Builders of mid-size industrial robots need an AC servo motor, with a holding brake and position feedback built in, for the main arm axes. It holds the arm still against gravity for long spells, accelerates it hard, and must not let it drop when the supply fails. It bolts to a reducer and runs from a drive and cables that are already in use. The robot offers no cooling air or water. Halls are dusty, with splashes, and reach 40 °C. The drive must be warned when the winding is too hot. Fitters lift the motor by hoist and turn each plug to either side.

We are a medium-sized motor works with machining, presswork, winding and paint in house. The usual suppliers of castings, forgings, weldments, extrusions, plastics and catalogue parts are within reach.

| Item | Target or limit |
|---|---|
| Continuous torque | 48 N·m at standstill; 26 N·m (8.17 kW) at 3000 rpm |
| Peak torque | 150 N·m |
| Drive | 600 V DC link; 35 A continuous, 120 A peak; 24 V brake output; resolver input |
| Holding torque, supply off | at least 50 N·m |
| Radial load | 2500 N at mid-spline; 20,000 h bearing life at 3000 rpm |
| Protection | IP64 |
| Length behind mounting face | at most 340 mm |
| Height from shaft axis | 180 mm above, 100 mm below |
| Mass | at most 48 kg |
| Mounting | IEC 60072 FF215: pilot 180 j6 × 4, four 14 mm holes on 215 mm, M12 screws from behind |
| Output | DIN 5480 W30 × 0.75 × 38; projects 75 mm, outer 55 mm toothed; M10 centre thread |
| Plugs | M40 × 1.5 (three phases, earth, brake pair); M23 × 1, twelve contacts |
| Volume | 5,000 a year |
| Factory cost | at most €750 |

## Design

## Two different hard cases

At standstill the motor gives 48 N·m with only its skin to cool it, and copper loss rules. At 3000 rpm it gives 26 N·m and iron loss rules. The 150 N·m peak sizes the shaft and the stator's grip. The 2500 N side load sizes the front bearing.

| Choice | Taken | Rejected, and why |
|---|---|---|
| Cooling | bare housing | Shaft fan: it stands still when 48 N·m is needed |
| Poles | eight | Four: twice the flux per pole needs a 21 mm yoke, which leaves about 6 of the 16.5 mm slot depth |
| Housing | extruded shell, two cast shields | One cast barrel: long cores, and deep screw ways to drill |
| Housing metal | aluminium, about 7 kg | Iron: 7 × (7.2/2.7 − 1) = 12 kg more, about 53 kg in all |
| Brake | inside the rear winding head | Behind the head: about 28 mm more shell and shaft to pay for, at 332 of the 340 mm |

## Torque inside a 192 mm square

An axis height of 100 mm allows a body 192 mm square. The stator is 176 mm across with a 118 mm bore and a 156 mm stack. At 48 N·m the shear stress in the gap is 48/(2π × 0.059² × 0.156), about 14 kPa, which is modest enough for a motor without a fan.

Eight rows of 4 mm NdFeB magnets sit on a 108 mm core. A 0.3 mm glass bandage holds them and leaves 0.7 mm of running clearance. At 3000 rpm the magnets press on it with about 0.17 MPa, so its hoop stress is 0.17 × 58/0.3 = 33 MPa.

Eight poles at 3000 rpm mean 200 Hz in the stator. Iron loss there is estimated at 275 W, against 3 × 18² × 0.05 = 49 W in the cold copper. The stator therefore gets 0.35 mm sheet; eddy loss in 0.5 mm sheet would be about double. The rotor's flux is steady, so it takes cheaper 0.5 mm sheet and 312 press strokes instead of 446. The price is that rotor sheets cannot be cut from the stator's slugs.

## A winding the drive can feed

There are 36 slots and 36 coils of 14 turns, in star with four parallel paths. The estimate is 101 V per 1000 rpm and 1.55 N·m/A warm. Standstill torque needs 48/1.55 = 31 A, or 4.6 A/mm² in the three 0.85 mm strands of each path. Twelve turns would need 36 A, above the drive's 35. At 3000 rpm the winding makes 303 V; the DC link can supply 600/√2 = 424 V.

## Holding a steel stator in a hot aluminium shell

The stator is 0.25 mm larger than its seat. At 160 °C the shell grows by 0.58 mm and slides over it. In service the shell outgrows the steel by 0.002 mm/K: 0.05 mm of grip is left at 120 °C and none at 155 °C.

More interference would overload the shell. If it takes the whole 0.25 mm, its hoop stress is 0.25/176 × 70,000 = 99 MPa, and more where the wall thins to 5.8 mm under the corner reliefs and where the power leads' slot cuts it. So twelve shallow flats on the stack hold epoxy. At 150 N·m the epoxy carries 1,700 N on 22,000 mm², or 0.08 MPa.

## A housing that opens at both ends

The extrusion supplies the corner reliefs and all eight screw ways, which serves the cost limit. Each relief leaves 3 mm beside an 18 mm M12 screw head. Four M8 × 190 screws run from pockets at the rear, through the shell, 20 mm into the front shield. Four short M8 screws hold the rear shield.

The shields are gravity die cast because they need cored rooms, thick flanges and sound bearing seats. A pressure die would cost more tooling for faces that are turned anyway. Of the housing, only the thin feedback cover is pressure die cast.

## Shaft and bearings

With bearing centres 229.5 mm apart and the load 77 mm ahead of the front one, that bearing carries 2500 × 306.5/229.5 = 3,340 N. A 6309 rated at about 55 kN lasts (55/3.34)³ million turns, or 25,000 h. The rear 6206 carries 840 N plus preload and lasts longer.

The rear bearing locates the shaft, because the brake's 0.3 mm gap and the resolver are beside it. Two picked shims take out its end play. The front bearing floats against a wave washer that presses with 300 N.

The shaft's weakest section is its 28 mm land. Bending at the shoulder is 2500 × 47.5 N·mm, which gives 55 MPa. Peak torque adds 35 MPa of shear; together they make about 82 MPa. Doubled for the notch of the 2 mm fillet, that is 164 MPa, under the 300 MPa or more that 42CrMo4 bears in reversed bending.

## Brake and feedback in the space left over

A bought 60 N·m permanent-magnet brake, 120 mm across, nests about halfway into the rear winding head. A moulded cap separates it from the live copper. Four lugs centre the brake, a dowel clocks it and a key drives its hub.

An eight-pole resolver gives one signal period per motor pole pair. Its stator turns for setting, and then a flat ring clamps it.

## Wires that stay on their own side of the joint

Phase leads drop through a well under the power connector and run back along a channel in the shell's bore to three tails on the winding. Brake and sensor leads end in two keyed sockets on the cap's tower. The tower passes through a window in the rear shield, and the plugs go in from the feedback room. No lead is trapped when the housing closes. The earth contact makes 2 mm ahead of the others, and bare joint faces earth every casting.

## Materials and processes at 5,000 a year

| Pieces | Material | Process and what it asks |
|---|---|---|
| Front and rear shields | A356 | gravity die cast, turned; draft, 5 mm walls, ribs |
| Shell | 6063-T6 | extruded, sawn, bored, milled; constant section |
| Feedback cover | A380 | die cast, faced and bored; 3 mm wall |
| Shaft | 42CrMo4 | turned, hobbed, hardened, ground |
| Stator and rotor sheets | M270-35A, M400-50A | progressive dies, bonded, ground |
| End plates | stainless 304 | stamped, bore ground |
| Resolver spacer | stainless 303 | turned, ground parallel |
| Resolver clamp | S355 | stamped, zinc plated |
| Slot wedges | PPS-GF40 | cut from drawn profile |
| Head cap | PPS-GF40 | injection moulded; 1.5 mm wall |
| Labels | PET | die cut |

Bearings, brake, resolver, magnets, connectors, seals, sockets and winding materials are bought.

## Assembly and service

1. Bond, wind and impregnate the stator; shrink it into the shell and cure the epoxy.
2. Fit the head cap and power connector while both ends are open, then test.
3. Build the signal connector, rear bearing and brake into the rear shield.
4. Press this group onto the finished rotor, then fit shim and circlip.
5. Bolt the shell to the front shield and guide the rotor in. The magnets pull sideways across 0.7 mm, so this needs a fixture.
6. Push in the two plugs, press in the shaft seal, fit and set the resolver, and close the cover.

Removing the cover reaches the resolver and both plugs without disturbing the rotor.

## Check against the brief

| Target | Verdict |
|---|---|
| 48 and 26 N·m continuous | to be tested; estimated rise 88 K at rated power, 100 K allowed; 128 °C in a 40 °C hall. In a still hold one phase can carry 31 × √2 = 44 A, twice the mean heat; its rise must be worked out |
| 150 N·m peak | shaft holds; bond not shown until its hot strength and the strain between shell and stack are worked out; current, estimated at 109 A with saturated teeth, to be tested |
| Drive | 31 of 35 A and 303 of 424 V by calculation; to be tested. The buyer must confirm 1.04 A for the brake and 7 V at 10 kHz for the resolver |
| Holding torque | 60 N·m as rated; to be tested hot, beside the winding. The arm's drop while the brake closes is still to be calculated |
| Radial load and life | met by calculation, 25,000 h against 20,000; grease life to be tested |
| IP64 | not yet met; lip seal and five O-rings, but only lead grommets at the plug swivels, with gaps round the leads; each swivel must gain a seal before the test |
| Length | met, 304 of 340 mm |
| Height | met, 160 of 180 mm above, 96 of 100 mm below |
| Mass | met by weight budget, 41.5 of 48 kg |
| Flange, spline, plugs | nominal sizes met: pilot 180 × 4, 14 mm holes on 215 mm; W30 × 0.75 × 38, 75 mm out, 55 mm toothed, M10; M40 × 1.5, M23 × 1. The pilot's j6 must go on its drawing, and the contacts be matched to the cables in use |
| Plug direction | met, either side; turned to the nearer side, the power plug's cap stands 13 mm outside the body |
| Winding warning | partly met; one sensor at the rear winding head, wired to the signal plug; response to be tested. Another phase may be hottest in a long hold, so the other two phases must each gain a sensor |
| Hoisting | partly met; the M8 eye sits about 100 mm ahead of the centre of mass, so the tail drops unless it has a sling. Before release the rear shield must gain a second M8 eye, behind that centre |
| Cost | not costed; quotes and shop times must be set against €750 before release; extruded screw ways, 0.5 mm rotor sheet and gravity dies serve it |

Weak spots: the shrink fit is gone at 155 °C, where the epoxy works alone. The front winding head clears the shield by less than 4 mm, so the heads must be pressed to shape and gauged. The thin shell wall under the reliefs and at the leads' slot stays highly stressed when cold; before release its local stress must be worked out and shown to stay below the yield of 6063-T6. The model still lacks the second M8 eye, the swivel seals and the two further sensors, and its thin shell wall is drawn without that stress check.

design.py (build123d, millimetres) builds the pieces and their assembly, and ends with product, the parts list, where each made piece names the folder of its shop programs. Its other words: bodies: what moves as one, the first standing still; joins: how the copies of a body hold; joints: a tree, each at 0 in the pose drawn; holds_by: the pair that keeps a setting, or hand, or load; cables: drawn only; order: each copy with the way it comes from, and how far; show: about six seconds of the product at work; stands: false if it is held, hung or bolted down; mounted: what a wall, door or bench holds; in_place: wound, tied or threaded where it sits; yearly: how many are made in a year; spec: the ratings, loads, sizes and flows of such a product; drives: what moves each axis; tools: tool points with their payload. Part 1 of 2:

FILE: design.py
"""Eight-pole AC servo motor, shaft height 100, with splined shaft, holding brake and resolver.

48 N m at standstill, 26 N m and 8.17 kW at 3000 rpm, 150 N m peak, IP64.
Pieces on the motor's axis are drawn with Z toward the shaft end and Y up.
"""
from math import acos, cos, degrees, pi, radians, sin, tan
from types import SimpleNamespace as Sizes

from build123d import *


# ---- Outside
SQUARE = 192
HALF = SQUARE / 2
RELIEF, RELIEF_R, EDGE_R = 64, 8, 5  # the corner reliefs clear M12 mounting screws
REAR_RELIEF, REAR_EDGE_R = 66, 4
FLANGE_T, FLANGE_CORNERS, FLANGE_BLEND = 13, 240, 12
PILOT_D, PILOT_H, BOLT_CIRCLE, BOLT_HOLE = 180, 4, 215, 14  # IEC 60072 FF215
RIM_D, DISH_D, DISH_Z = 171, 163, -2
NOSE_D, RECESS_D, RECESS_DEPTH = 89, 80, 8
FRONT_L, SHELL_L, REAR_L = 37, 195, 34
REAR_Z = -FRONT_L - SHELL_L
FRONT_SCREW, REAR_SCREW = (-54, 86), (54, 86)  # each is repeated at every quarter turn
POCKET_R, POCKET_L, REAR_LUG = 10, 27, 20
LIFT_Z = -23
LIFT = Sizes(depth=13.5, boss=14, wall=18.5)  # blind M8 for a DIN 580 lifting eye

# ---- Castings and fits
STOCK, DRAFT, CORE_DRAFT, WALL, RIB, FILLET = 1.1, 1, 2, 5, 4.5, 2
LEAD, SPIGOT_PLAY, PRESS_FIT = 0.5, 0.08, 0.04
# The shell is heated to 160 C to take the stator. It outgrows it again in a hot motor, so the stator is bonded as well
SHRINK_FIT = 0.25
BEARING_FIT, SLIDING_FIT = 0.015, 0.02  # m5 in the inner rings; H7 round the outer rings, g6 in the hubs
SPIGOT_L, SPIGOT_WALL, FRONT_SPIGOT_D = 8, 4, 174
CORD, GROOVE_W, GROOVE_DEPTH, GROOVE_AT = 2, 2.8, 1.55, 3.6  # squeezed 22 %, filled 72 %
LOBE_WALL, LOBE_DRAFT = 4, 1.8
PITCH = {3: 0.5, 4: 0.7, 5: 0.8, 8: 1.25, 10: 1.5}
TAP_DRILL = {3: 2.5, 4: 3.3, 5: 4.2, 8: 6.8, 10: 8.5}
CLEARANCE = {3: 3.4, 4: 4.5, 5: 5.5, 8: 9}
THREAD_DEPTH = {3: 7.5, 4: 8, 5: 11, 8: 18, 10: 22}
TIE_L, TIE_THREAD = 190, 23  # the tie screws enter the casting by 2.5 d

# ---- Stator
STATOR_D, STATOR_BORE, STACK, STACK_Z = 176, 118, 156, -46
STATOR_SHEET, ROTOR_SHEET = 0.35, 0.5  # with their insulating coat; the stator's flux alternates at 200 Hz, the rotor's is steady
STATOR_COUNT, ROTOR_COUNT = round(STACK / STATOR_SHEET), round(STACK / ROTOR_SHEET)
GLUE_FLATS, GLUE_LINE = 12, 0.2  # flats on the stack's back, behind every third tooth, hold the epoxy that bonds it to the shell
STACK_END = STACK_Z - STACK
SLOTS, TOOTH, SLOT_MOUTH, SLOT_LIP, SLOT_TOP, SLOT_FLOOR, SLOT_R = 36, 5.6, 2.6, 60, 61, 77.5, 1
LINER, CUFF, WEDGE_TOP = 0.25, 5, 62  # the coils run straight as far as the cuffs of the liners
COIL_SPAN, COIL_RISE, COIL_KNUCKLE = 4, 17, 5
FRONT_FLARE, REAR_FLARE = -3, 2  # the rear head is pressed out, clear of the brake, the front one in, clear of the lifting boss
TURNS, STRANDS, WIRE = 14, 3, 0.85  # star, four paths of three coils: 101 V at 1000 rpm, 0.05 ohm, slots 45 % copper
COIL_LAYERS = ((62.5, 69.6), (70.2, SLOT_FLOOR - LINER))
SENSOR_ANGLE = 95  # behind a tooth, between the cuffs of two liners
HEAD = CUFF + COIL_RISE + COIL_KNUCKLE
RING = Sizes(w=9, t=4, tail=18, tail_w=5, tail_t=1.5, tail_r=79.5, angles=(72, 67, 62))  # the tails are U, V and W
# The cap lies between the rear head and both brake and spigot; its tower brings the sockets out to the feedback room
CAP = Sizes(bore=121.2, d=166, wall=1.5, sleeve=25.5, skirt=11, hood=10, tower=35, w=24, high=71.4, z=STACK_END - HEAD - RING.t)
PAIR = Sizes(w=7, h=5, l=11, nose=6, grip=8, wall=0.7, barb=0.4, flange=1.5, pitch=3, x=5.5, y=65.8, z=CAP.z - CAP.tower)  # socket and plug

# ---- Rotor
POLES, TILES, CORE_D, MAGNET_T, MAGNET_W, BANDAGE = 8, 4, 108, 4, 36, 0.3
CORE_HOLE, CORE_HOLE_CIRCLE, NIB_H = 21, 77, 1
PLATE_D, PLATE_T = 114, 2
TILE_PITCH, TILE_GAP = STACK / TILES, 0.3

# ---- Shaft, bearings and seal
SHAFT_OUT, SPLINE_L, LAND_D, SHOULDER_D, SHOULDER_L, CENTRE_MOUTH = 75, 55, 28, 38, 7, 14
SPLINE = Sizes(d=29.85, root=28.1, module=0.75, teeth=38, angle=30, shift=0.45, backlash=0.03)  # DIN 5480 W30 x 0.75 x 38, centred on its flanks
SEAL_D, SEAL_W = 72, 7
SEAL_FIT, LIP_FIT = 0.3, 0.8  # DIN 3760
FRONT_BEARING = Sizes(bore=45, d=100, w=25, z=-42)  # 6309, z at its rear face; 25000 h with 2500 N on the spline at 3000 rpm
WAVE_H, WAVE_W, WAVE_T = 2.5, 6, 0.8
WAVE_PRELOAD = 0.2
WAVE_SEAT = FRONT_BEARING.z + FRONT_BEARING.w + WAVE_H
COLLAR_D, CORE_SEAT, SHAFT_LEAD = 54, 50, 0.5
BRAKE = Sizes(d=120, l=46.5, bore=35, z=STACK_END - PLATE_T - 0.5, armature=12, gap=0.3, screws=90, pilot=4)
DOWEL = Sizes(d=5, l=14, hole=4.98, deep=9, at=(0, -BRAKE.screws / 2))  # ISO 2338, clocks the brake
TERMINAL = Sizes(w=8, h=5, l=4, r=54.5, angle=72, z=BRAKE.z - BRAKE.l)
KEY = Sizes(w=10, h=8, l=32, depth=5, z=BRAKE.z - BRAKE.l / 2)  # DIN 6885 A
REAR_BEARING = Sizes(bore=30, d=62, w=16, z=BRAKE.z - BRAKE.l - 16)  # 6206
SHIM, SHIM_PLAY = 0.5, 0.3  # DIN 988; both are picked to take up the end play of the rear bearing, which keeps the brake's gap
CLIP_T, CLIP_GROOVE, CLIP_GROOVE_W = 1.5, 28.6, 1.6  # DIN 471
CLIP_Z = REAR_BEARING.z - SHIM - CLIP_T
TAIL_Z, SPACER_D, SPACER_L = CLIP_Z - 2.5, 24, 3
RESOLVER = Sizes(d=52, bore=17, l=18, rotor=33, flange=57, flange_t=2.5, flange_at=6, z=TAIL_Z - SPACER_L)
SPACER_BORE = RESOLVER.bore + 0.1
SOCKET = Sizes(r=24, w=14, h=5, l=4, angle=108)
NUT = Sizes(thread=15, pitch=1, d=25, h=5, z=RESOLVER.z - RESOLVER.l)  # DIN 981 KM2
SHAFT_END = NUT.z - NUT.h - 1.5

# ---- Rear shield, from its joint face, and feedback cover
BRAKE_SEAT = BRAKE.z - BRAKE.l - REAR_Z
BEARING_SEAT = REAR_BEARING.z - SHIM - REAR_Z
RESOLVER_SEAT = RESOLVER.z - RESOLVER.flange_at - REAR_Z
# The ring bears on the resolver's flange alone. Its three screws take 0.5 N m and dish it by 0.25, so the gap to the hub stays open
CLAMP = Sizes(d=80, bore=RESOLVER.d + 0.4, t=2.5, circle=67, boss=11, gap=0.5)
CLAMP_SCREWS, CLAMP_START = 3, 30
CLAMP_BACK = RESOLVER_SEAT - RESOLVER.flange_t - CLAMP.t
HUB_END = RESOLVER_SEAT - RESOLVER.flange_t + CLAMP.gap
WINDOW = Sizes(inner=48, outer=72, start=62, end=120, corner=4)  # from the brake room to the feedback room
TIE_WASHER, EARTH_WASHER = Sizes(bore=8.4, d=16, t=1.6), Sizes(bore=5.3, d=10, t=0.5)
COVER = Sizes(bore=154, wall=3, l=37, skirt=12, corner=6, flange=4, screws=174, ear=5.5, stock=0.6, z=-REAR_L - 1)
PRY = Sizes(w=14, reach=87, gap=1)  # two lugs stand 2 clear of the shield, for a blade to lever the cover off its O-ring

# ---- Connectors: X toward the mouth, Z up from the motor's top face
POWER = Sizes(at=(-163, 31), heading=0, base=41, base_t=5, holes=33, screw=4, way=24, leads=(-4.5, 16, 3.6), grommet=6, neck=30, foot=12, cord=2,
              width=37, axis=40, shoulder=58, crown=64, lid=27, heel=62, barrel=42, nose=56, thread=40, mouth=77, cap=43, cap_l=22, insert=34)  # M40 x 1.5
SIGNAL = Sizes(at=(-251, -24), heading=-90, base=26, base_t=3, holes=20, screw=3, way=12, leads=(0, 7.5, 7), grommet=1, neck=17, foot=8, cord=1,
               width=22, axis=26, shoulder=37, crown=40, lid=22, heel=41.5, barrel=25, nose=26, thread=23, mouth=44, cap=27, cap_l=18, insert=19)  # M23 x 1
POWER_THREAD = 6.1  # blind in the 9 of wall over the stator
WELL = Sizes(depth=5, slot_l=19, slot_w=8, slot_at=-5.5)  # bare floor under the power connector, with the way for the leads
EARTH = (5.5, 4, -WELL.depth)  # the earth screw, in the well
LUG = Sizes(t=1, d=10, reach=8, barrel=5.6, h=9)
POWER_PIN, BRAKE_PIN, SIGNAL_PIN = 3.6, 2, 1
CHAMBER, EARTH_AHEAD = 8, 2  # creepage of 10 and more from each phase; earth makes first and breaks last
EARTH_SPRING = Sizes(w=4, t=0.5, z=4)
GROMMET_FIT, CAP_FIT = 0.4, 0.08
SWIVEL_PLAY, CAP_WALL, INSERT_L, PIN_TAIL, PIN_L = 0.1, 1.2, 12, 3, 11
POWER_PINS, BRAKE_PINS = [(-10, 0), (0, -10), (10, 0), (0, 10)], [(-8.5, 9), (8.5, 9)]  # U, V, W, earth
SIGNAL_PINS = [(r * cos(radians(a)), r * sin(radians(a))) for r, step in ((6.5, 40), (2.4, 120)) for a in range(90, 450, step)]

# ---- Plug and blank labels
PLUG_D, PLUG_T, PLUG_RIM = 20, 1.2, 2
LABEL, LABEL_AT, LABEL_T = (35, 46), (-171, -23), 0.2
SIDE_LABEL, SIDE_LABEL_AT = (89, 28), (-88, HALF, 125)
TRIANGLE, TRIANGLE_X, TRIANGLE_OFF = 28, -84, 10

UP = (Align.CENTER, Align.CENTER, Align.MIN)
DOWN = (Align.CENTER, Align.CENTER, Align.MAX)


def lean(depth, angle=CORE_DRAFT):
    return abs(depth) * tan(radians(angle))


def polar(r, angle):
    return r * cos(radians(angle)), r * sin(radians(angle))


def circle_of(diameter, count, start=0):
    return [polar(diameter / 2, start + 360 * k / count) for k in range(count)]


def clamp_holes():
    return circle_of(CLAMP.circle, CLAMP_SCREWS, CLAMP_START)


def pinwheel(x, y):
    return [(x, y), (-y, x), (-x, -y), (y, -x)]


def drill_depth(thread, short=None):
    """A short thread is cut with a bottoming tap."""
    return short + 1.6 * PITCH[thread] if short else THREAD_DEPTH[thread] + 3 * PITCH[thread]


def outline(corners, plane=Plane.XY):
    """A polygon; a third number rounds that corner."""
    with BuildSketch(plane) as sketch:
        with BuildLine():
            Polyline(*[c[:2] for c in corners], close=True)
        make_face()
        for c in corners:
            if len(c) > 2:
                fillet(sketch.vertices().sort_by_distance((*c[:2], 0))[0], c[2])
    return sketch.sketch


def rounded_corners(length, width):
    return [(x * length / 2, y * width / 2, FILLET) for x, y in pinwheel(1, 1)]


def half_section(*corners):
    """(radius, z) corners, to be revolved about Z."""
    return outline(corners, Plane.XZ)


def ring_section(bore, d, z0, z1, edge=0):
    a, b = bore / 2, d / 2
    z0, z1 = sorted((z0, z1))
    if not edge:
        return half_section((a, z0), (b, z0), (b, z1), (a, z1))
    return half_section((a, z0 + edge), (a + edge, z0), (b - edge, z0), (b, z0 + edge), (b, z1 - edge), (b - edge, z1), (a + edge, z1), (a, z1 - edge))


def body_section(z, relief=RELIEF, edge=EDGE_R):
    with BuildSketch(Plane.XY.offset(z)) as sketch:
        Rectangle(SQUARE, 2 * relief)
        Rectangle(2 * relief, SQUARE)
        fillet(sketch.vertices().filter_by(lambda v: max(abs(v.X), abs(v.Y)) < relief + 1), RELIEF_R)
        fillet(sketch.vertices().filter_by(lambda v: max(abs(v.X), abs(v.Y)) > HALF - 1), edge)
    return sketch.sketch


def corner_pockets(screw, z):
    """Room for the heads of four body screws, open to the flat and to the relief."""
    x, y = screw
    side, out = x / abs(x), HALF + 2
    inside, floor = x - side * POCKET_R, y - POCKET_R
    with BuildSketch(Plane.XY.offset(z)) as sketch:
        with PolarLocations(0, 4):
            add(outline([(inside, floor, POCKET_R), (side * (RELIEF + 4), floor), (side * (RELIEF + 4), out), (inside, out)][::int(side)]))
    return sketch.sketch


def discs(spots, d, z):
    with BuildSketch(Plane.XY.offset(z)) as sketch:
        with Locations(*spots):
            Circle(d / 2)
    return sketch.sketch


def lobe_cores(z, inner, x0, x1, turns=(0, 90, 180, 270)):
    """Cores that hollow the corner lobes from x0 to x1, outside the radius inner."""
    with BuildSketch() as core:
        with Locations(((x0 + x1) / 2, HALF - LOBE_WALL)):
            Rectangle(x1 - x0, HALF / 2, align=(Align.CENTER, Align.MAX))
        Circle(inner, mode=Mode.SUBTRACT)
        fillet(core.vertices(), FILLET)
    with BuildSketch(Plane.XY.offset(z)) as sketch:
        with Locations(*[Rot(Z=turn) for turn in turns]):
            add(core.sketch)
    return sketch.sketch


def tapped_hole(thread, short=None):
    """A blind thread with its drilled run-out, along -Z."""
    core, deep, drilled = TAP_DRILL[thread] / 2, short or THREAD_DEPTH[thread], drill_depth(thread, short)
    with BuildPart() as hole:
        revolve(half_section((0, 0), (thread / 2, 0), (thread / 2, -deep), (core, -deep), (core, -drilled), (0, -drilled - lean(core, 20))), Axis.Z)
    return hole.part


def dowel_hole():
    """Reamed, with the drill's run-out, along -Z."""
    r, core, drilled = DOWEL.hole / 2, DOWEL.d / 2 - 0.1, DOWEL.deep + LEAD
    with BuildPart() as hole:
        revolve(half_section((0, 0), (r, 0), (r, -DOWEL.deep), (core, -DOWEL.deep), (core, -drilled), (0, -drilled - lean(core, 20))), Axis.Z)
    return hole.part


def cast_spigot(d, z, length):
    """A spigot as cast, with stock, draft and a root radius."""
    r, inside = d / 2 + STOCK + lean(length), z - length / 10
    return half_section((0, inside), (r + 1, inside), (r + 1, z), (r, z, 0.8), (r - lean(length), z + length), (0, z + length))


def spigot_waste(d, z, way, reach):
    """What is turned off round a spigot: joint face, O-ring groove, lead-in and end."""
    r, near, far = (d - SPIGOT_PLAY) / 2, GROOVE_AT - GROOVE_W / 2, GROOVE_AT + GROOVE_W / 2
    root, inside = d / 2 - GROOVE_DEPTH, d / 2 - SPIGOT_WALL - 1
    corners = [(reach, 0), (r, 0), (r, near), (root, near), (root, far), (r, far), (r, SPIGOT_L - LEAD), (r - LEAD, SPIGOT_L),
               (inside, SPIGOT_L), (inside, SPIGOT_L + 2), (reach, SPIGOT_L + 2)]
    return half_section(*[(a, z + way * b) for a, b in corners])


def ribs(count, start, *corners, skip=None):
    """Drafted radial ribs of that half section, whose first corner lies in the wall they stand on. None stands at the angle skip."""
    root = corners[0][1]
    height = max((z - root for _, z in corners), key=abs)
    inner, outer = min(r for r, _ in corners), max(r for r, _ in corners)
    with BuildPart() as star:
        with BuildSketch(Plane.XY.offset(root)):
            with Locations(*[Rot(Z=a) * Pos((inner + outer) / 2, 0) for a in (start + 360 * k / count for k in range(count)) if a != skip]):
                Rectangle(outer - inner + 6, RIB)
        extrude(amount=height, taper=CORE_DRAFT)
        revolve(half_section(*corners), Axis.Z, mode=Mode.INTERSECT)
    return star.part


# ---------------------------------------------------------------- housing
def front_casting():
    back, floor = -FRONT_L - STOCK, DISH_Z - WALL
    end, hub_end = back - SPIGOT_L, FRONT_BEARING.z
    room, cores, hub = FRONT_SPIGOT_D / 2 - SPIGOT_WALL, FRONT_SPIGOT_D / 2 + 3, FRONT_BEARING.d / 2 + WALL
    seat, seal, recess = FRONT_BEARING.d / 2 - STOCK, SEAL_D / 2 - STOCK, RECESS_D / 2 - STOCK
    with BuildPart() as casting:
        with BuildSketch(Plane.XY.offset(STOCK)) as flange:
            Rectangle(SQUARE, SQUARE)
            Circle(FLANGE_CORNERS / 2, mode=Mode.INTERSECT)
            fillet(flange.vertices(), FLANGE_BLEND)
        extrude(amount=-FLANGE_T - STOCK, taper=DRAFT)
        extrude(body_section(STOCK), amount=back - STOCK, taper=DRAFT)
        revolve(cast_spigot(PILOT_D, STOCK, PILOT_H), Axis.Z)
        revolve(cast_spigot(FRONT_SPIGOT_D, back, -SPIGOT_L), Axis.Z)
        # dish inside the pilot
        revolve(half_section((0, STOCK), (NOSE_D / 2 - STOCK, STOCK), (NOSE_D / 2 - DISH_Z, DISH_Z, FILLET), (DISH_D / 2, DISH_Z, FILLET),
                             (RIM_D / 2, PILOT_H + STOCK), (0, PILOT_H + STOCK)), Axis.Z, mode=Mode.SUBTRACT)
        # ribbed room for the winding head, with the boss that closes the lifting thread
        revolve(half_section((0, end), (room, end), (room - lean(end - floor), floor, FILLET), (hub + lean(hub_end - floor), floor, FILLET),
                             (hub, hub_end), (0, hub_end)), Axis.Z, mode=Mode.SUBTRACT)
        add(ribs(8, 22.5, (hub - 2, floor + 1), (room + 1, floor + 1), (room + 1, floor - 8), (hub - 2, floor - 8)))
        with BuildSketch(Plane.XY.offset(floor + 1)):
            with Locations((0, HALF - LIFT.wall)):
                RectangleRounded(LIFT.boss, LIFT.wall - WALL, 2 * FILLET, align=(Align.CENTER, Align.MIN))
        extrude(amount=LIFT_Z - LIFT.boss / 2 - floor - 1, taper=CORE_DRAFT)
        # cored bores
        revolve(half_section((0, STOCK), (recess, STOCK), (recess - lean(RECESS_DEPTH, 3), STOCK - RECESS_DEPTH),
                             (seal - lean(WAVE_SEAT + RECESS_DEPTH, 3), STOCK - RECESS_DEPTH), (seal, WAVE_SEAT - STOCK),
                             (seat - lean(hub_end - WAVE_SEAT), WAVE_SEAT - STOCK), (seat, hub_end), (0, hub_end)), Axis.Z, mode=Mode.SUBTRACT)
        extrude(discs(circle_of(BOLT_CIRCLE, 4, 45), BOLT_HOLE - 2 * STOCK, -FLANGE_T), amount=FLANGE_T + STOCK, taper=CORE_DRAFT, mode=Mode.SUBTRACT)
        for span in ((26, RELIEF - LOBE_WALL), (FRONT_SCREW[0] + 8, -26)):
            extrude(lobe_cores(back, cores, *span), amount=-WALL - back, taper=LOBE_DRAFT, mode=Mode.SUBTRACT)
    return casting.part


def front_bore():
    """Seal seat and bearing seat."""
    seal, seat = SEAL_D / 2, (FRONT_BEARING.d + SLIDING_FIT) / 2
    return [(seal + LEAD, -RECESS_DEPTH), (seal, -RECESS_DEPTH - LEAD), (seal, WAVE_SEAT), (seat, WAVE_SEAT),
            (seat, FRONT_BEARING.z + 2 * LEAD), (seat + 2 * LEAD, FRONT_BEARING.z)]


def make_front_shield():
    pilot, recess, reach = PILOT_D / 2, RECESS_D / 2, FLANGE_CORNERS / 2 + 1
    with BuildPart() as shield:
        add(front_casting())
        revolve(half_section((reach, 0), (pilot, 0), (pilot, PILOT_H - LEAD), (pilot - LEAD, PILOT_H), (DISH_D / 2, PILOT_H),
                             (DISH_D / 2, PILOT_H + 2), (reach, PILOT_H + 2)), Axis.Z, mode=Mode.SUBTRACT)
        revolve(half_section((0, 2), (NOSE_D / 2 + 1, 2), (NOSE_D / 2 + 1, 0), (recess + LEAD, 0), (recess, -LEAD), (recess, -RECESS_DEPTH),
                             *front_bore(), (0, FRONT_BEARING.z)), Axis.Z, mode=Mode.SUBTRACT)
        revolve(spigot_waste(FRONT_SPIGOT_D, -FRONT_L, -1, reach), Axis.Z, mode=Mode.SUBTRACT)
        extrude(discs(circle_of(BOLT_CIRCLE, 4, 45), BOLT_HOLE, 0), amount=-FLANGE_T, mode=Mode.SUBTRACT)
        with Locations(*[Pos(x, y, -FRONT_L) * Rot(X=180) for x, y in pinwheel(*FRONT_SCREW)]):
            add(tapped_hole(8, TIE_THREAD), mode=Mode.SUBTRACT)
        with Locations(Pos(0, HALF, LIFT_Z) * Rot(X=-90)):
            add(tapped_hole(8, LIFT.depth), mode=Mode.SUBTRACT)
    return shield.part


EXTRUDED_BORE = FRONT_SPIGOT_D - 2
CHANNEL = Sizes(d=50, at=polar(71, 67), front=POWER.at[0] + FRONT_L + WELL.slot_at + WELL.slot_w / 2, back=12 - SHELL_L)  # lead way over the stator


def shell_section():
    with BuildSketch() as section:
        add(body_section(0))
        Circle(EXTRUDED_BORE / 2, mode=Mode.SUBTRACT)
        with Locations(*pinwheel(*FRONT_SCREW)):
            Circle(CLEARANCE[8] / 2, mode=Mode.SUBTRACT)
        with Locations(*pinwheel(*REAR_SCREW)):
            Circle(TAP_DRILL[8] / 2, mode=Mode.SUBTRACT)
    return section.sketch


def shell_bore():
    """Front register, the stator's shoulder and its seat, with lead-ins for the O-rings."""
    front, seat, shoulder = FRONT_SPIGOT_D / 2, STATOR_D / 2, STACK_Z + FRONT_L
    return [(front + LEAD, 0), (front, -3 * LEAD), (front, shoulder), (seat, shoulder), (seat, 3 * LEAD - SHELL_L), (seat + LEAD, -SHELL_L)]


def make_shell():
    with BuildPart() as shell:
        extrude(shell_section(), amount=-SHELL_L)
        revolve(half_section((0, 0), *shell_bore(), (0, -SHELL_L)), Axis.Z, mode=Mode.SUBTRACT)
        extrude(corner_pockets(FRONT_SCREW, -SHELL_L), amount=POCKET_L, mode=Mode.SUBTRACT)
        extrude(discs([CHANNEL.at], CHANNEL.d, CHANNEL.back), amount=CHANNEL.front - CHANNEL.back, mode=Mode.SUBTRACT)
        extrude(discs(pinwheel(*REAR_SCREW), 8, -SHELL_L), amount=THREAD_DEPTH[8], mode=Mode.SUBTRACT)
        top = Plane((POWER.at[1], HALF, POWER.at[0] + FRONT_L), x_dir=(0, 0, 1), z_dir=(0, 1, 0))
        with Locations(top):
            Cylinder(POWER.way / 2, WELL.depth, align=DOWN, mode=Mode.SUBTRACT)
            with Locations(EARTH):
                Cylinder(5 / 2, POWER.way, align=DOWN, mode=Mode.SUBTRACT)
            with GridLocations(POWER.holes, POWER.holes, 2, 2):
                add(tapped_hole(POWER.screw, POWER_THREAD), mode=Mode.SUBTRACT)
        with BuildSketch(top):
            with Locations((WELL.slot_at, 0)):
                SlotOverall(WELL.slot_l, WELL.slot_w, rotation=90)
        extrude(amount=-POWER.way / 2, mode=Mode.SUBTRACT)
    return shell.part


PAD_W, PAD_STOCK = SIGNAL.base + 2, 1.7
COVER_SEAT, PILOT_LUG = COVER.bore / 2 + COVER.wall + 1, 12


def window_section(z):
    reach = 2 * WINDOW.outer
    with BuildSketch(Plane.XY.offset(z)) as window:
        add(outline([(0, 0), polar(reach, WINDOW.start), polar(reach, WINDOW.end)]))
        Circle(WINDOW.outer, mode=Mode.INTERSECT)
        Circle(WINDOW.inner, mode=Mode.SUBTRACT)
        fillet(window.vertices(), WINDOW.corner)
    return window.sketch


def rear_casting():
    back, floor, end, pads = -REAR_L, WALL - REAR_L, SPIGOT_L + STOCK, BRAKE_SEAT + STOCK
    room, hub, shoulder = STATOR_D / 2 - SPIGOT_WALL, REAR_BEARING.d / 2 + WALL, BEARING_SEAT
    well, collar, tail = COVER.bore / 2 - SPIGOT_WALL, COVER.z - SPIGOT_L - STOCK, HUB_END - STOCK
    seat, nest = REAR_BEARING.d / 2 - STOCK, RESOLVER.d / 2 - STOCK
    with BuildPart() as casting:
        extrude(body_section(STOCK, REAR_RELIEF, REAR_EDGE_R), amount=back - STOCK, taper=DRAFT)
        with BuildSketch(Plane.XY.offset(STOCK)):  # pad of the signal connector
            with Locations((SIGNAL.at[1], HALF - 2)):
                Rectangle(PAD_W, 2 * (PAD_STOCK + 2))
        extrude(amount=back - STOCK, taper=DRAFT)
        extrude(corner_pockets(REAR_SCREW, back), amount=REAR_L - REAR_LUG, taper=CORE_DRAFT, mode=Mode.SUBTRACT)
        # spigots, seat of the cover and hub of the resolver
        revolve(cast_spigot(STATOR_D, STOCK, SPIGOT_L), Axis.Z)
        revolve(half_section((well - lean(collar - back, 3), back), (COVER_SEAT + 1, back), (COVER_SEAT, COVER.z - STOCK),
                             (COVER.bore / 2 + STOCK + lean(SPIGOT_L), COVER.z - STOCK, 1), (COVER.bore / 2 + STOCK, collar), (well, collar)), Axis.Z)
        extrude(discs(circle_of(COVER.screws, 4), 2 * COVER.ear + 2, back), amount=COVER.z - STOCK - back, taper=10)
        revolve(half_section((0, back), (hub + 1, back), (hub, shoulder - 3), (RESOLVER.flange / 2 + 3, shoulder - 6),
                             (RESOLVER.flange / 2 + 2.5, tail), (0, tail)), Axis.Z)
        extrude(discs(clamp_holes(), CLAMP.boss, back), amount=tail - back, taper=CORE_DRAFT)
        # ribbed room for the brake, with its pads and the lugs that centre it
        revolve(half_section((0, end), (room, end), (room - lean(end - floor), floor, FILLET), (hub + lean(pads - floor, 3), floor, FILLET),
                             (hub, pads), (0, pads)), Axis.Z, mode=Mode.SUBTRACT)
        add(ribs(8, 0, (hub - 2, floor - 1), (room + 1, floor - 1), (room + 1, BRAKE_SEAT - 3), (hub - 2, BRAKE_SEAT - 3), skip=90))
        extrude(discs([*circle_of(BRAKE.screws, 4, 45), DOWEL.at], 12, floor), amount=pads - floor, taper=3)
        extrude(discs(circle_of(BRAKE.d + PILOT_LUG - 5, 4, 45), PILOT_LUG, floor), amount=BRAKE_SEAT + BRAKE.pilot - floor, taper=3)
        # cored holes
        revolve(half_section((0, pads), (seat, pads), (seat - lean(REAR_BEARING.w), shoulder + STOCK), (nest - lean(tail - shoulder), shoulder + STOCK),
                             (nest, tail), (0, tail)), Axis.Z, mode=Mode.SUBTRACT)
        extrude(window_section(floor), amount=-WALL, taper=4, mode=Mode.SUBTRACT)
        for span in ((18, REAR_SCREW[0] - POCKET_R - LOBE_WALL), (10 - REAR_RELIEF, -18, (90, 180, 270)),
                     (10 - REAR_RELIEF, SIGNAL.at[1] - PAD_W / 2, (0,))):
            extrude(lobe_cores(back, room + 2.5, *span), amount=REAR_L - LOBE_WALL, taper=LOBE_DRAFT, mode=Mode.SUBTRACT)
    return casting.part


def rear_bore():
    """Bearing seat."""
    seat, nest, rim = (REAR_BEARING.d + SLIDING_FIT) / 2, RESOLVER.d / 2, RESOLVER.flange / 2 + LEAD
    return [(seat + 2 * LEAD, BRAKE_SEAT), (seat, BRAKE_SEAT - 2 * LEAD), (seat, BEARING_SEAT), (nest, BEARING_SEAT), (nest, RESOLVER_SEAT + LEAD),
            (nest + LEAD, RESOLVER_SEAT), (rim, RESOLVER_SEAT), (rim, HUB_END)]


def brake_pilot():
    """Lead-in and bore of the lugs round the brake."""
    r, top = (BRAKE.d + SLIDING_FIT) / 2, BRAKE_SEAT + BRAKE.pilot
    return [(r + 2 * LEAD, top), (r, top - 2 * LEAD), (r, BRAKE_SEAT)]


def make_rear_shield():
    bosses = CLAMP.circle / 2 + 8
    with BuildPart() as shield:
        add(rear_casting())
        revolve(spigot_waste(STATOR_D, 0, 1, FLANGE_CORNERS / 2), Axis.Z, mode=Mode.SUBTRACT)
        revolve(spigot_waste(COVER.bore, COVER.z, -1, HALF), Axis.Z, mode=Mode.SUBTRACT)
        revolve(half_section((0, BRAKE_SEAT + BRAKE.pilot), *brake_pilot(), *rear_bore(), (bosses, HUB_END),
                             (bosses, HUB_END - 2), (0, HUB_END - 2)), Axis.Z, mode=Mode.SUBTRACT)
        extrude(discs(pinwheel(*REAR_SCREW), CLEARANCE[8], 0), amount=-REAR_LUG, mode=Mode.SUBTRACT)
        extrude(discs(circle_of(BRAKE.screws, 4, 45), CLEARANCE[5], BRAKE_SEAT), amount=-REAR_L - BRAKE_SEAT, mode=Mode.SUBTRACT)
        with Locations(*[Pos(x, y, COVER.z) * Rot(X=180) for x, y in circle_of(COVER.screws, 4)]):
            add(tapped_hole(4), mode=Mode.SUBTRACT)
        with Locations(*[Pos(x, y, HUB_END) * Rot(X=180) for x, y in clamp_holes()]):
            add(tapped_hole(3), mode=Mode.SUBTRACT)
        with Locations((*DOWEL.at, BRAKE_SEAT)):
            add(dowel_hole(), mode=Mode.SUBTRACT)
        with Locations(Pos(SIGNAL.at[1], HALF, SIGNAL.at[0] - REAR_Z) * Rot(X=-90)):
            Box(SQUARE, SQUARE, 2 * PAD_STOCK, align=UP, mode=Mode.SUBTRACT)
            Cylinder(SIGNAL.way / 2, 2 * SIGNAL.way, align=DOWN, mode=Mode.SUBTRACT)
            with GridLocations(SIGNAL.holes, SIGNAL.holes, 2, 2):
                add(tapped_hole(SIGNAL.screw), mode=Mode.SUBTRACT)
    return shield.part


def cover_casting():
    """A short skirt over the spigot, and a cone of 45 degrees up to the crown."""
    inner, outer, deep = COVER.bore / 2 - COVER.stock / 2, COVER.bore / 2 + COVER.wall, COVER.l - COVER.wall
    cone, bend, within = COVER.l - COVER.skirt, COVER.skirt - lean(COVER.wall, 22.5), COVER.corner - COVER.wall
    with BuildPart() as casting:
        revolve(half_section((0, COVER.stock), (outer, COVER.stock), (outer - lean(COVER.skirt), -COVER.skirt, COVER.corner),
                             (outer - lean(COVER.skirt) - cone, -COVER.l, COVER.corner), (0, -COVER.l)), Axis.Z)
        with BuildSketch(Plane.XY.offset(COVER.stock)):
            with PolarLocations(COVER.screws / 2 - COVER.ear, 4, 45):
                SlotCenterToCenter(2 * COVER.ear, 2 * COVER.ear)
            RectangleRounded(2 * PRY.reach, PRY.w, FILLET)
        extrude(amount=-COVER.flange - COVER.stock, taper=3)
        revolve(half_section((0, COVER.stock), (inner, COVER.stock), (inner - lean(bend), -bend, within),
                             (inner - lean(bend) - deep + bend, -deep, within), (0, -deep)), Axis.Z, mode=Mode.SUBTRACT)
    return casting.part


def cover_bore():
    r = COVER.bore / 2
    return [(r + LEAD, 0), (r, -3 * LEAD), (r, -SPIGOT_L - LEAD), (r - 1.5, -SPIGOT_L - LEAD - 1.5)]


def make_feedback_cover():
    with BuildPart() as cover:
        add(cover_casting())
        revolve(half_section((0, 1), (HALF, 1), (HALF, 0), *cover_bore(), (0, -SPIGOT_L)), Axis.Z, mode=Mode.SUBTRACT)
        extrude(discs(circle_of(COVER.screws, 4, 45), CLEARANCE[4], 0), amount=-COVER.flange, mode=Mode.SUBTRACT)
        with PolarLocations(COVER_SEAT, 2):
            Box(PRY.w, 2 * PRY.w, PRY.gap, align=(Align.MIN, Align.CENTER, Align.MAX), mode=Mode.SUBTRACT)
    return cover.part


# ---------------------------------------------------------------- stator
def slot_half(r, inset=0):
    """Half the width of a slot between parallel teeth."""
    angle = radians(180 / SLOTS)
    return r * tan(angle) - (TOOTH / 2 + inset) / cos(angle)


def both_sides(*corners):
    return [*corners, *[(x, -y, *r) for x, y, *r in reversed(corners)]]


def slot_corners():
    return both_sides((STATOR_BORE / 2 - 1, SLOT_MOUTH / 2), (SLOT_LIP, SLOT_MOUTH / 2), (SLOT_TOP, slot_half(SLOT_TOP)),
                      (SLOT_FLOOR, slot_half(SLOT_FLOOR), SLOT_R))[::-1]


def stator_back(stock=0):
    """The round of the shrink fit, which may carry stock for grinding, and the flats for the epoxy."""
    r = (STATOR_D + SHRINK_FIT) / 2
    with BuildSketch() as back:
        Circle(r + stock)
        with PolarLocations(r - GLUE_LINE, GLUE_FLATS, 180 / SLOTS):
            Rectangle(r, r, align=(Align.MIN, Align.CENTER), mode=Mode.SUBTRACT)
    return back.sketch


def make_stator_lamination():
    with BuildPart() as sheet:
        with BuildSketch():
            add(stator_back())
            Circle(STATOR_BORE / 2, mode=Mode.SUBTRACT)
            with PolarLocations(0, SLOTS):
                add(outline(slot_corners()), mode=Mode.SUBTRACT)
        extrude(amount=STATOR_SHEET)
    return sheet.part


def make_slot_liner():
    """Folded shut under the wedge. The strip between the two layers is drawn with it"""
    floor, flap = SLOT_FLOOR - LINER, WEDGE_TOP + LINER
    (_, under), (over, _) = COIL_LAYERS
    with BuildPart() as liner:
        with BuildSketch():
            add(outline(both_sides((SLOT_FLOOR, slot_half(SLOT_FLOOR), SLOT_R), (WEDGE_TOP, slot_half(WEDGE_TOP)), (WEDGE_TOP, LINER), (flap, LINER),
                                   (flap, slot_half(flap, LINER)), (under, slot_half(under, LINER)))))
            add(outline(both_sides((floor, slot_half(floor, LINER), SLOT_R - LINER), (over, slot_half(over, LINER)))), mode=Mode.SUBTRACT)
        extrude(amount=STACK / 2 + CUFF, both=True)
    return liner.part


def wedge_corners():
    return both_sides((SLOT_LIP, SLOT_MOUTH / 2), (SLOT_TOP, slot_half(SLOT_TOP)), (WEDGE_TOP, slot_half(WEDGE_TOP)))


def make_slot_wedge():
    with BuildPart() as wedge:
        extrude(outline(wedge_corners()), amount=STACK / 2 + CUFF, both=True)
    return wedge.part


def make_coil():
    """A lap coil: one side at the top of its slot, the other on the floor of the fourth slot on."""
    straight = STACK / 2 + CUFF
    apex, turn = straight + COIL_RISE, COIL_SPAN * 180 / SLOTS
    (inner, _), (_, outer) = COIL_LAYERS

    def bundle(r0, r1, angle, flare, z):
        corners = both_sides((r0, slot_half(r0, LINER)), (r1, slot_half(r1, SLOT_R if r1 == outer else LINER)))
        return outline(corners, Plane(Rot(Z=angle) * Pos(flare, 0, z)))

    with BuildPart() as coil:
        for layer, angle in zip(COIL_LAYERS, (-turn, turn)):
            loft([bundle(*layer, 0, REAR_FLARE, -apex), bundle(*layer, angle, 0, -straight), bundle(*layer, angle, 0, straight),
                  bundle(*layer, 0, FRONT_FLARE, apex)], ruled=True)
        for way, flare in ((1, FRONT_FLARE), (-1, REAR_FLARE)):
            a, b, top = inner + flare, outer + flare, way * (apex + COIL_KNUCKLE)
            extrude(half_section((a, way * apex), (b, way * apex), (b, top, 4), (a, top, 4)), amount=slot_half(outer, LINER), both=True)
    return coil.part


def make_phase_separator(flare, way):
    """The paper between the two layers of a head, where coils of different phases cross, from the cuffs to the knuckles."""
    r, turn = (COIL_LAYERS[0][1] + COIL_LAYERS[1][0]) / 2, COIL_SPAN * 180 / SLOTS
    waist = (Vector(polar(r, turn)) + Vector(r + flare, 0)).length / 2
    with BuildPart() as separator:
        with BuildSketch(Plane.XZ):
            with BuildLine():
                inner, outer = (ThreePointArc((r + t, 0), (waist + t, way * COIL_RISE / 2), (r + flare + t, way * COIL_RISE)) for t in (-LINER / 2, LINER / 2))
                for end in (0, 1):
                    Line(inner @ end, outer @ end)
            make_face()
        revolve(axis=Axis.Z)
    return separator.part


def make_phase_ring():
    """The sleeved jumpers between the coil groups and the star point, laced to the rear head. Three flat tails lead forward over it."""
    middle, r, top = COIL_LAYERS[1][0] + REAR_FLARE, RING.tail_r, RING.tail_r + RING.tail_t
    with BuildPart() as ring:
        revolve(ring_section(2 * middle - RING.w, 2 * middle + RING.w, -RING.t, 0, 1.2), Axis.Z)
        with BuildPart(mode=Mode.PRIVATE) as tail:
            extrude(half_section((middle, 1 - RING.t), (top, 1 - RING.t, 2), (top, RING.tail - RING.t), (r, RING.tail - RING.t), (r, -1), (middle, -1)),
                    amount=RING.tail_w / 2, both=True)
        with Locations(*[Rot(Z=a) for a in RING.angles]):
            add(tail.part)
    return ring.part


def cap_body(inset):
    """The cap's outside, or with a wall's inset the room in it. The phase ring lies on z = 0."""
    floor, hood, tip, top = inset - CAP.wall, inset - CAP.hood, inset - CAP.tower, CAP.sleeve + inset

    def inner(z):
        return CAP.bore / 2 + inset + lean(CAP.sleeve - z, DRAFT), z

    def outer(z, r=CAP.d / 2):
        return r - inset - lean(CAP.skirt - z, DRAFT), z

    with BuildPart() as body:
        revolve(half_section(inner(floor), inner(tip), outer(tip, CAP.high), outer(hood, CAP.high), outer(hood, CAP.d / 2 - 2), outer(floor)), Axis.Z)
        with BuildSketch(Plane.XY.offset(floor)):
            Rectangle(CAP.w - 2 * inset, CAP.d, align=(Align.CENTER, Align.MIN))
        extrude(amount=tip - floor, taper=DRAFT, mode=Mode.INTERSECT)
        revolve(half_section(inner(top), inner(floor), outer(floor), outer(CAP.skirt), (CAP.d / 2 - inset, top)), Axis.Z)
    return body.part


def socket_holes():
    with BuildPart() as holes:
        with Locations((PAIR.x, PAIR.y, -CAP.tower), (-PAIR.x, PAIR.y, -CAP.tower)):
            Box(PAIR.w, PAIR.h, CAP.wall, align=UP)
    return holes.part


def make_head_cap():
    with BuildPart() as cap:
        add(cap_body(0))
        add(cap_body(CAP.wall), mode=Mode.SUBTRACT)
        revolve(ring_section(CAP.d - 4 * CAP.wall, CAP.d + 2, CAP.skirt, CAP.sleeve), Axis.Z, mode=Mode.SUBTRACT)
        add(socket_holes(), mode=Mode.SUBTRACT)
    return cap.part


def keyed_nose(side, fit=0):
    """One corner is cut off, on that side, so that the plugs of brake and sensor can be neither turned nor swapped."""
    x, y, key = side * (PAIR.w / 2 - PAIR.wall + fit / 2), PAIR.h / 2 - PAIR.wall + fit / 2, 1.5
    return outline([(-x, -y), (x, -y), (x, y - key), (x - side * key, y), (-x, y)][::side], Plane.XY.offset(-PAIR.flange))


def make_lead_socket(side):
    """Snaps into the tower's end from outside."""
    with BuildPart() as socket:
        Box(PAIR.w, PAIR.h, PAIR.l, align=UP)
        Box(PAIR.w + 2, PAIR.h + 2, PAIR.flange, align=DOWN)
        extrude(half_section(*[(way * x, z) for way in (1, -1) for x, z in ((PAIR.w / 2 + PAIR.barb, CAP.wall), (PAIR.w / 2, CAP.wall + 2))[::way]]),
                amount=PAIR.h / 4, both=True)
        extrude(keyed_nose(side), amount=PAIR.nose, mode=Mode.SUBTRACT)
    return socket.part


def make_lead_plug(side):
    with BuildPart() as plug:
        with Locations((0, 0, -PAIR.flange)):
            Box(PAIR.w, PAIR.h, PAIR.grip, align=DOWN)
        extrude(keyed_nose(side, PRESS_FIT), amount=PAIR.nose)
    return plug.part


def make_temperature_sensor():
    with BuildPart() as sensor:
        Box(10, TOOTH, 4, align=(Align.MAX, Align.CENTER, Align.MAX))
    return sensor.part


# ---------------------------------------------------------------- rotor
def shaft_steps():
    """(diameter, from, to) from the drive end back. The seal runs on the front bearing's seat; the brake's seat ends short, so that the bearing clamps its hub."""
    neck = BRAKE.z - BRAKE.l + LEAD
    return [(SPLINE.d, SHAFT_OUT, SHAFT_OUT - SPLINE_L), (LAND_D, SHAFT_OUT - SPLINE_L, 0), (SHOULDER_D, 0, -SHOULDER_L),
            (FRONT_BEARING.bore + BEARING_FIT, -SHOULDER_L, FRONT_BEARING.z), (COLLAR_D, FRONT_BEARING.z, STACK_Z + PLATE_T),
            (CORE_SEAT + PRESS_FIT, STACK_Z + PLATE_T, BRAKE.z), (BRAKE.bore - SLIDING_FIT, BRAKE.z, neck),
            (REAR_BEARING.bore + BEARING_FIT, neck, TAIL_Z), (RESOLVER.bore - SLIDING_FIT, TAIL_Z, NUT.z + 3), (NUT.thread, NUT.z + 3, SHAFT_END)]


def shaft_profile(ground=(), stock=0):
    """Each step has a lead-in where it stands above its neighbour. Steps that are ground may carry stock."""
    steps, corners = [(0, 0, 0), *shaft_steps(), (0, 0, 0)], []
    for before, (d, z0, z1), after in zip(steps, steps[1:], steps[2:]):
        more = stock * ((d, z0, z1) in ground)
        r, lead = d / 2 + more, SHAFT_LEAD + more
        run_out = (d - LAND_D) / 2 if after[0] == LAND_D else lead
        corners += [(r - lead, z0), (r, z0 - lead)] if before[0] < d else [(r, z0)]
        corners += [(r, z1 + run_out), (r - run_out, z1)] if after[0] < d else [(r, z1, FILLET)] if d == LAND_D else [(r, z1)]
    return list(dict.fromkeys(corners))


def spline_gap():
    """One involute tooth space, on the X axis."""
    s, pressure = SPLINE, radians(SPLINE.angle)
    pitch_r = s.module * s.teeth / 2
    space = s.module * (pi / 2 - 2 * s.shift * tan(pressure)) + s.backlash
    root, top = s.root / 2, s.d / 2 + 0.1

    def flank(r, side):
        roll = acos(pitch_r * cos(pressure) / r)
        return polar(r, side * degrees(space / (2 * pitch_r) + tan(roll) - roll - tan(pressure) + pressure))

    with BuildSketch() as gap:
        with BuildLine():
            for side in (1, -1):
                ThreePointArc(*[flank(r, side) for r in (root, (root + top) / 2, top)])
            for r in (root, top):
                Line(flank(r, 1), flank(r, -1))
        make_face()
    return gap.sketch


def make_shaft():
    with BuildPart() as shaft:
        revolve(half_section((0, SHAFT_OUT), *shaft_profile(), (0, SHAFT_END)), Axis.Z)
        with BuildSketch(Plane.XY.offset(SHAFT_OUT)):
            with PolarLocations(0, SPLINE.teeth):
                add(spline_gap())
        extrude(amount=-SPLINE_L, mode=Mode.SUBTRACT)
        with Locations((0, 0, SHAFT_OUT)):  # DIN 332 centre hole, M10
            add(tapped_hole(10), mode=Mode.SUBTRACT)
            Cone(0, CENTRE_MOUTH / 2, lean(CENTRE_MOUTH / 2, 60), align=DOWN, mode=Mode.SUBTRACT)
        with BuildSketch(Plane.ZX.offset(BRAKE.bore / 2 - KEY.depth)):
            with Locations((KEY.z, 0)):
                SlotOverall(KEY.l, KEY.w)
        extrude(amount=KEY.h, mode=Mode.SUBTRACT)
        revolve(ring_section(CLIP_GROOVE, COLLAR_D, CLIP_Z, CLIP_Z + CLIP_GROOVE_W), Axis.Z, mode=Mode.SUBTRACT)
    return shaft.part


def make_rotor_lamination():
    with BuildPart() as sheet:
        with BuildSketch():
            Circle(CORE_D / 2 + NIB_H)
            with PolarLocations(CORE_D / 2, POLES):  # beds of the magnets, between locating nibs
                Rectangle(10, MAGNET_W + 0.2, mode=Mode.SUBTRACT)
            Circle(CORE_D / 2)
            Circle(CORE_SEAT / 2, mode=Mode.SUBTRACT)
            with PolarLocations(CORE_HOLE_CIRCLE / 2, POLES):
                Circle(CORE_HOLE / 2, mode=Mode.SUBTRACT)
        extrude(amount=ROTOR_SHEET)
    return sheet.part


def make_end_plate():
    with BuildPart() as plate:
        revolve(ring_section(CORE_SEAT, PLATE_D, 0, PLATE_T), Axis.Z)
    return plate.part


def make_magnet():
    with BuildPart() as magnet:
        with BuildSketch():
            Circle(CORE_D / 2 + MAGNET_T)
            Circle(CORE_D / 2, mode=Mode.SUBTRACT)
            Rectangle(CORE_D, MAGNET_W, align=(Align.MIN, Align.CENTER), mode=Mode.INTERSECT)
        extrude(amount=(TILE_PITCH - TILE_GAP) / 2, both=True)
    return magnet.part


def make_bandage():
    with BuildPart() as bandage:
        revolve(ring_section(CORE_D + 2 * MAGNET_T, CORE_D + 2 * (MAGNET_T + BANDAGE), 0, STACK), Axis.Z)
    return bandage.part


# ---------------------------------------------------------------- bearings, seals, brake, resolver
def make_inner_ring(b):
    with BuildPart() as ring:
        revolve(ring_section(b.bore, b.bore + 0.3 * (b.d - b.bore), 0, b.w, 1), Axis.Z)
    return ring.part


def make_outer_ring(b):
    """With its balls and shields, which lie just under the faces."""
    land = 0.3 * (b.d - b.bore)
    with BuildPart() as ring:
        revolve(ring_section(b.d - land, b.d, 0, b.w, 1), Axis.Z)
        revolve(ring_section(b.bore + land + 0.1, b.d - land, 1, b.w - 1), Axis.Z)
    return ring.part


def make_wave_washer():
    rise, waves = (WAVE_H + WAVE_PRELOAD - WAVE_T) / 2, 4
    with BuildPart() as washer:
        for half in (0, 180):
            loft([outline([(FRONT_BEARING.d / 2 - LEAD - r, rise * (1 + cos(radians(waves * a))) - WAVE_PRELOAD / 2 + t)
                           for r, t in ((WAVE_W, 0), (0, 0), (0, WAVE_T), (WAVE_W, WAVE_T))], Plane.XZ.rotated((0, 0, a))) for a in range(half, half + 181, 9)])
    return washer.part


def make_shaft_seal():
    r, lip = (SEAL_D + SEAL_FIT) / 2, (FRONT_BEARING.bore - LIP_FIT) / 2
    with BuildPart() as seal:
        revolve(half_section((r, -LEAD), (r - LEAD, 0), (r - 4, 0), (r - 5, -2), (lip + 6, -2), (lip + 5, -0.5), (lip + 1.5, -0.5), (lip, -2), (lip, -2.5),
                             (lip + 2, -SEAL_W), (r - LEAD, -SEAL_W), (r, LEAD - SEAL_W)), Axis.Z)
    return seal.part


def make_o_ring(bore, cord):
    with BuildPart() as ring:
        Torus((bore + cord) / 2, cord / 2)
    return ring.part


def make_key():
    with BuildPart() as key:
        with BuildSketch(Plane.ZX):
            SlotOverall(KEY.l, KEY.w)
        extrude(amount=KEY.h)
    return key.part


def make_circlip():
    with BuildPart() as clip:
        with BuildSketch():
            with Locations((0, -0.7)):
                Circle(CLIP_GROOVE / 2 + 2.8)
            with Locations((0, CLIP_GROOVE / 2 + 2)):
                RectangleRounded(12, 6, 2)
                Rectangle(2, 8, mode=Mode.SUBTRACT)
                with Locations((-3.5, 0.5), (3.5, 0.5)):
                    Circle(1, mode=Mode.SUBTRACT)
            Circle(CLIP_GROOVE / 2, mode=Mode.SUBTRACT)
        extrude(amount=CLIP_T)
    return clip.part


def make_shim(bore, d):
    with BuildPart() as shim:
        revolve(ring_section(bore + SHIM_PLAY / 2, d - SHIM_PLAY, 0, -SHIM, 0.1), Axis.Z)
    return shim.part


def make_brake_hub():
    """Hub, flat spring and armature."""
    with BuildPart() as hub:
        revolve(ring_section(BRAKE.bore, 48, 0, -BRAKE.l, LEAD), Axis.Z)
        revolve(ring_section(46, BRAKE.d - 16, -1, -6), Axis.Z)
        revolve(ring_section(76, BRAKE.d - 4, -6, -BRAKE.armature), Axis.Z)
        Box(KEY.w, BRAKE.bore / 2 + KEY.h - KEY.depth + 0.3, BRAKE.l, align=(Align.CENTER, Align.MIN, Align.MAX), mode=Mode.SUBTRACT)
    return hub.part


def make_brake_body():
    """Poles, permanent magnet and potted coil. It is centred by its rim and clocked by a dowel."""
    face = -BRAKE.armature - BRAKE.gap
    with BuildPart() as body:
        revolve(ring_section(54, BRAKE.d, face, -BRAKE.l, LEAD), Axis.Z)
        revolve(ring_section(90, 102, face, face - 2), Axis.Z, mode=Mode.SUBTRACT)
        extrude(discs(circle_of(BRAKE.screws, 4, 45), 5, -BRAKE.l), amount=THREAD_DEPTH[5] + 2, mode=Mode.SUBTRACT)
        extrude(discs([DOWEL.at], DOWEL.d + 0.1, -BRAKE.l), amount=DOWEL.l - DOWEL.deep + 1, mode=Mode.SUBTRACT)
    return body.part


def make_brake_terminal():
    """The outlet of the coil's two leads, on the body's back."""
    with BuildPart() as terminal:
        Box(TERMINAL.h, TERMINAL.w, TERMINAL.l, align=DOWN)
    return terminal.part


def spacer_bore():
    """The chamfer clears the radius at the shaft's shoulder."""
    r = SPACER_BORE / 2
    return [(r + LEAD, SPACER_L), (r, SPACER_L - LEAD), (r, 0)]


def make_resolver_spacer():
    with BuildPart() as spacer:
        revolve(half_section((SPACER_D / 2, 0), (SPACER_D / 2, SPACER_L), *spacer_bore()), Axis.Z)
    return spacer.part


def make_resolver_rotor():
    with BuildPart() as rotor:
        revolve(ring_section(RESOLVER.bore, SPACER_D, 0, -RESOLVER.l), Axis.Z)
        revolve(ring_section(SPACER_D, RESOLVER.rotor, -1, -7), Axis.Z)  # rotary transformer
        revolve(ring_section(SPACER_D, RESOLVER.rotor, -9, 1 - RESOLVER.l), Axis.Z)  # wound stack
    return rotor.part


def make_resolver_stator():
    with BuildPart() as stator:
        revolve(ring_section(RESOLVER.rotor + 0.8, RESOLVER.d - SPIGOT_PLAY, 0, -RESOLVER.l, LEAD), Axis.Z)
        revolve(ring_section(RESOLVER.d - 2, RESOLVER.flange, -RESOLVER.flange_at, -RESOLVER.flange_at - RESOLVER.flange_t), Axis.Z)
    return stator.part


def make_resolver_terminal():
    """The keyed six-pole socket of the windings, on the stator's back."""
    with BuildPart() as terminal:
        with Locations((SOCKET.r, 0)):
            Box(SOCKET.h, SOCKET.w, SOCKET.l, align=(Align.MAX, Align.CENTER, Align.MAX))
    return terminal.part


def make_resolver_clamp():
    """A flat ring, centred by the resolver's body; it fits either way up."""
    with BuildPart() as clamp:
        with BuildSketch():
            Circle(CLAMP.d / 2)
            Circle(CLAMP.bore / 2, mode=Mode.SUBTRACT)
            with Locations(*clamp_holes()):
                Circle(CLEARANCE[3] / 2, mode=Mode.SUBTRACT)
        extrude(amount=CLAMP.t)
    return clamp.part

def make_lock_nut():
    with BuildPart() as nut:
        revolve(ring_section(NUT.thread, NUT.d, 0, -NUT.h), Axis.Z)
        with PolarLocations(NUT.d / 2, 4):
            Box(4, 4, NUT.h, align=DOWN, mode=Mode.SUBTRACT)
    return nut.part


def make_earth_lug():
    with BuildPart() as lug:
        with BuildSketch():
            Circle(LUG.d / 2)
            Rectangle(LUG.reach, LUG.barrel - 1, align=(Align.MIN, Align.CENTER))
            Circle(CLEARANCE[5] / 2, mode=Mode.SUBTRACT)
        extrude(amount=LUG.t)
        with Locations((LUG.reach, 0)):
            Cylinder(LUG.barrel / 2, LUG.h, align=UP)
    return lug.part


def make_washer(w):
    with BuildPart() as washer:
        revolve(ring_section(w.bore, w.d, 0, w.t), Axis.Z)
    return washer.part


def make_dowel():
    """ISO 2338."""
    with BuildPart() as dowel:
        Cylinder(DOWEL.d / 2, DOWEL.l, align=UP)
        chamfer(dowel.edges().filter_by(GeomType.CIRCLE), DOWEL.d / 10)
    return dowel.part


def make_screw(d, length):
    """ISO 4762."""
    head, key = {3: (5.5, 2.5), 4: (7, 3), 5: (8.5, 4), 8: (13, 6)}[d]
    tip = min(0.12 * d, 0.6)
    with BuildPart() as screw:
        revolve(half_section((0, d), (head / 2 - d / 10, d), (head / 2, 0.9 * d), (head / 2, 0), (d / 2, 0), (d / 2, tip - length),
                             (d / 2 - tip, -length), (0, -length)), Axis.Z)
        with BuildSketch(Plane.XY.offset(d)):
            RegularPolygon(key / 2, 6, major_radius=False)
        extrude(amount=-0.55 * d, mode=Mode.SUBTRACT)
    return screw.part


# ---------------------------------------------------------------- connectors
def neck_profile(c, play=0):
    """The swivel's neck, with the bead that keeps the elbow on."""
    r, bead = c.neck / 2 + play, c.foot + 2
    return [(r, c.base_t), (r, bead - play), (r + 0.8, bead - play), (r + 0.8, bead + 2 + play), (0, bead + 2 + play), (0, c.base_t)]


def base_ring(c):
    """Bore of the O-ring under a connector's base."""
    return c.way + 4


def make_connector_base(c):
    with BuildPart() as base:
        with BuildSketch():
            RectangleRounded(c.base, c.base, (c.base - c.holes) / 2)
            with GridLocations(c.holes, c.holes, 2, 2):
                Circle(CLEARANCE[c.screw] / 2, mode=Mode.SUBTRACT)
        extrude(amount=c.base_t)
        revolve(half_section(*neck_profile(c)), Axis.Z)
        Cylinder(c.way / 2, c.axis, align=UP, mode=Mode.SUBTRACT)
        revolve(ring_section(base_ring(c) - 0.4 * c.cord, base_ring(c) + 2.4 * c.cord, 0, 0.75 * c.cord), Axis.Z, mode=Mode.SUBTRACT)
    return base.part


def make_grommet(c, *holes):
    """Grips the leads in the base, so that the swivel twists them only inside the elbow."""
    ahead, length, width = c.leads
    with BuildPart() as grommet:
        with BuildSketch():
            Circle((c.way + GROMMET_FIT) / 2)
            with Locations((ahead, 0)):
                SlotOverall(length, width, rotation=90, mode=Mode.SUBTRACT)
            for hole in holes:
                with Locations(hole):
                    Circle(width / 2, mode=Mode.SUBTRACT)
        extrude(amount=c.base_t)
    return grommet.part
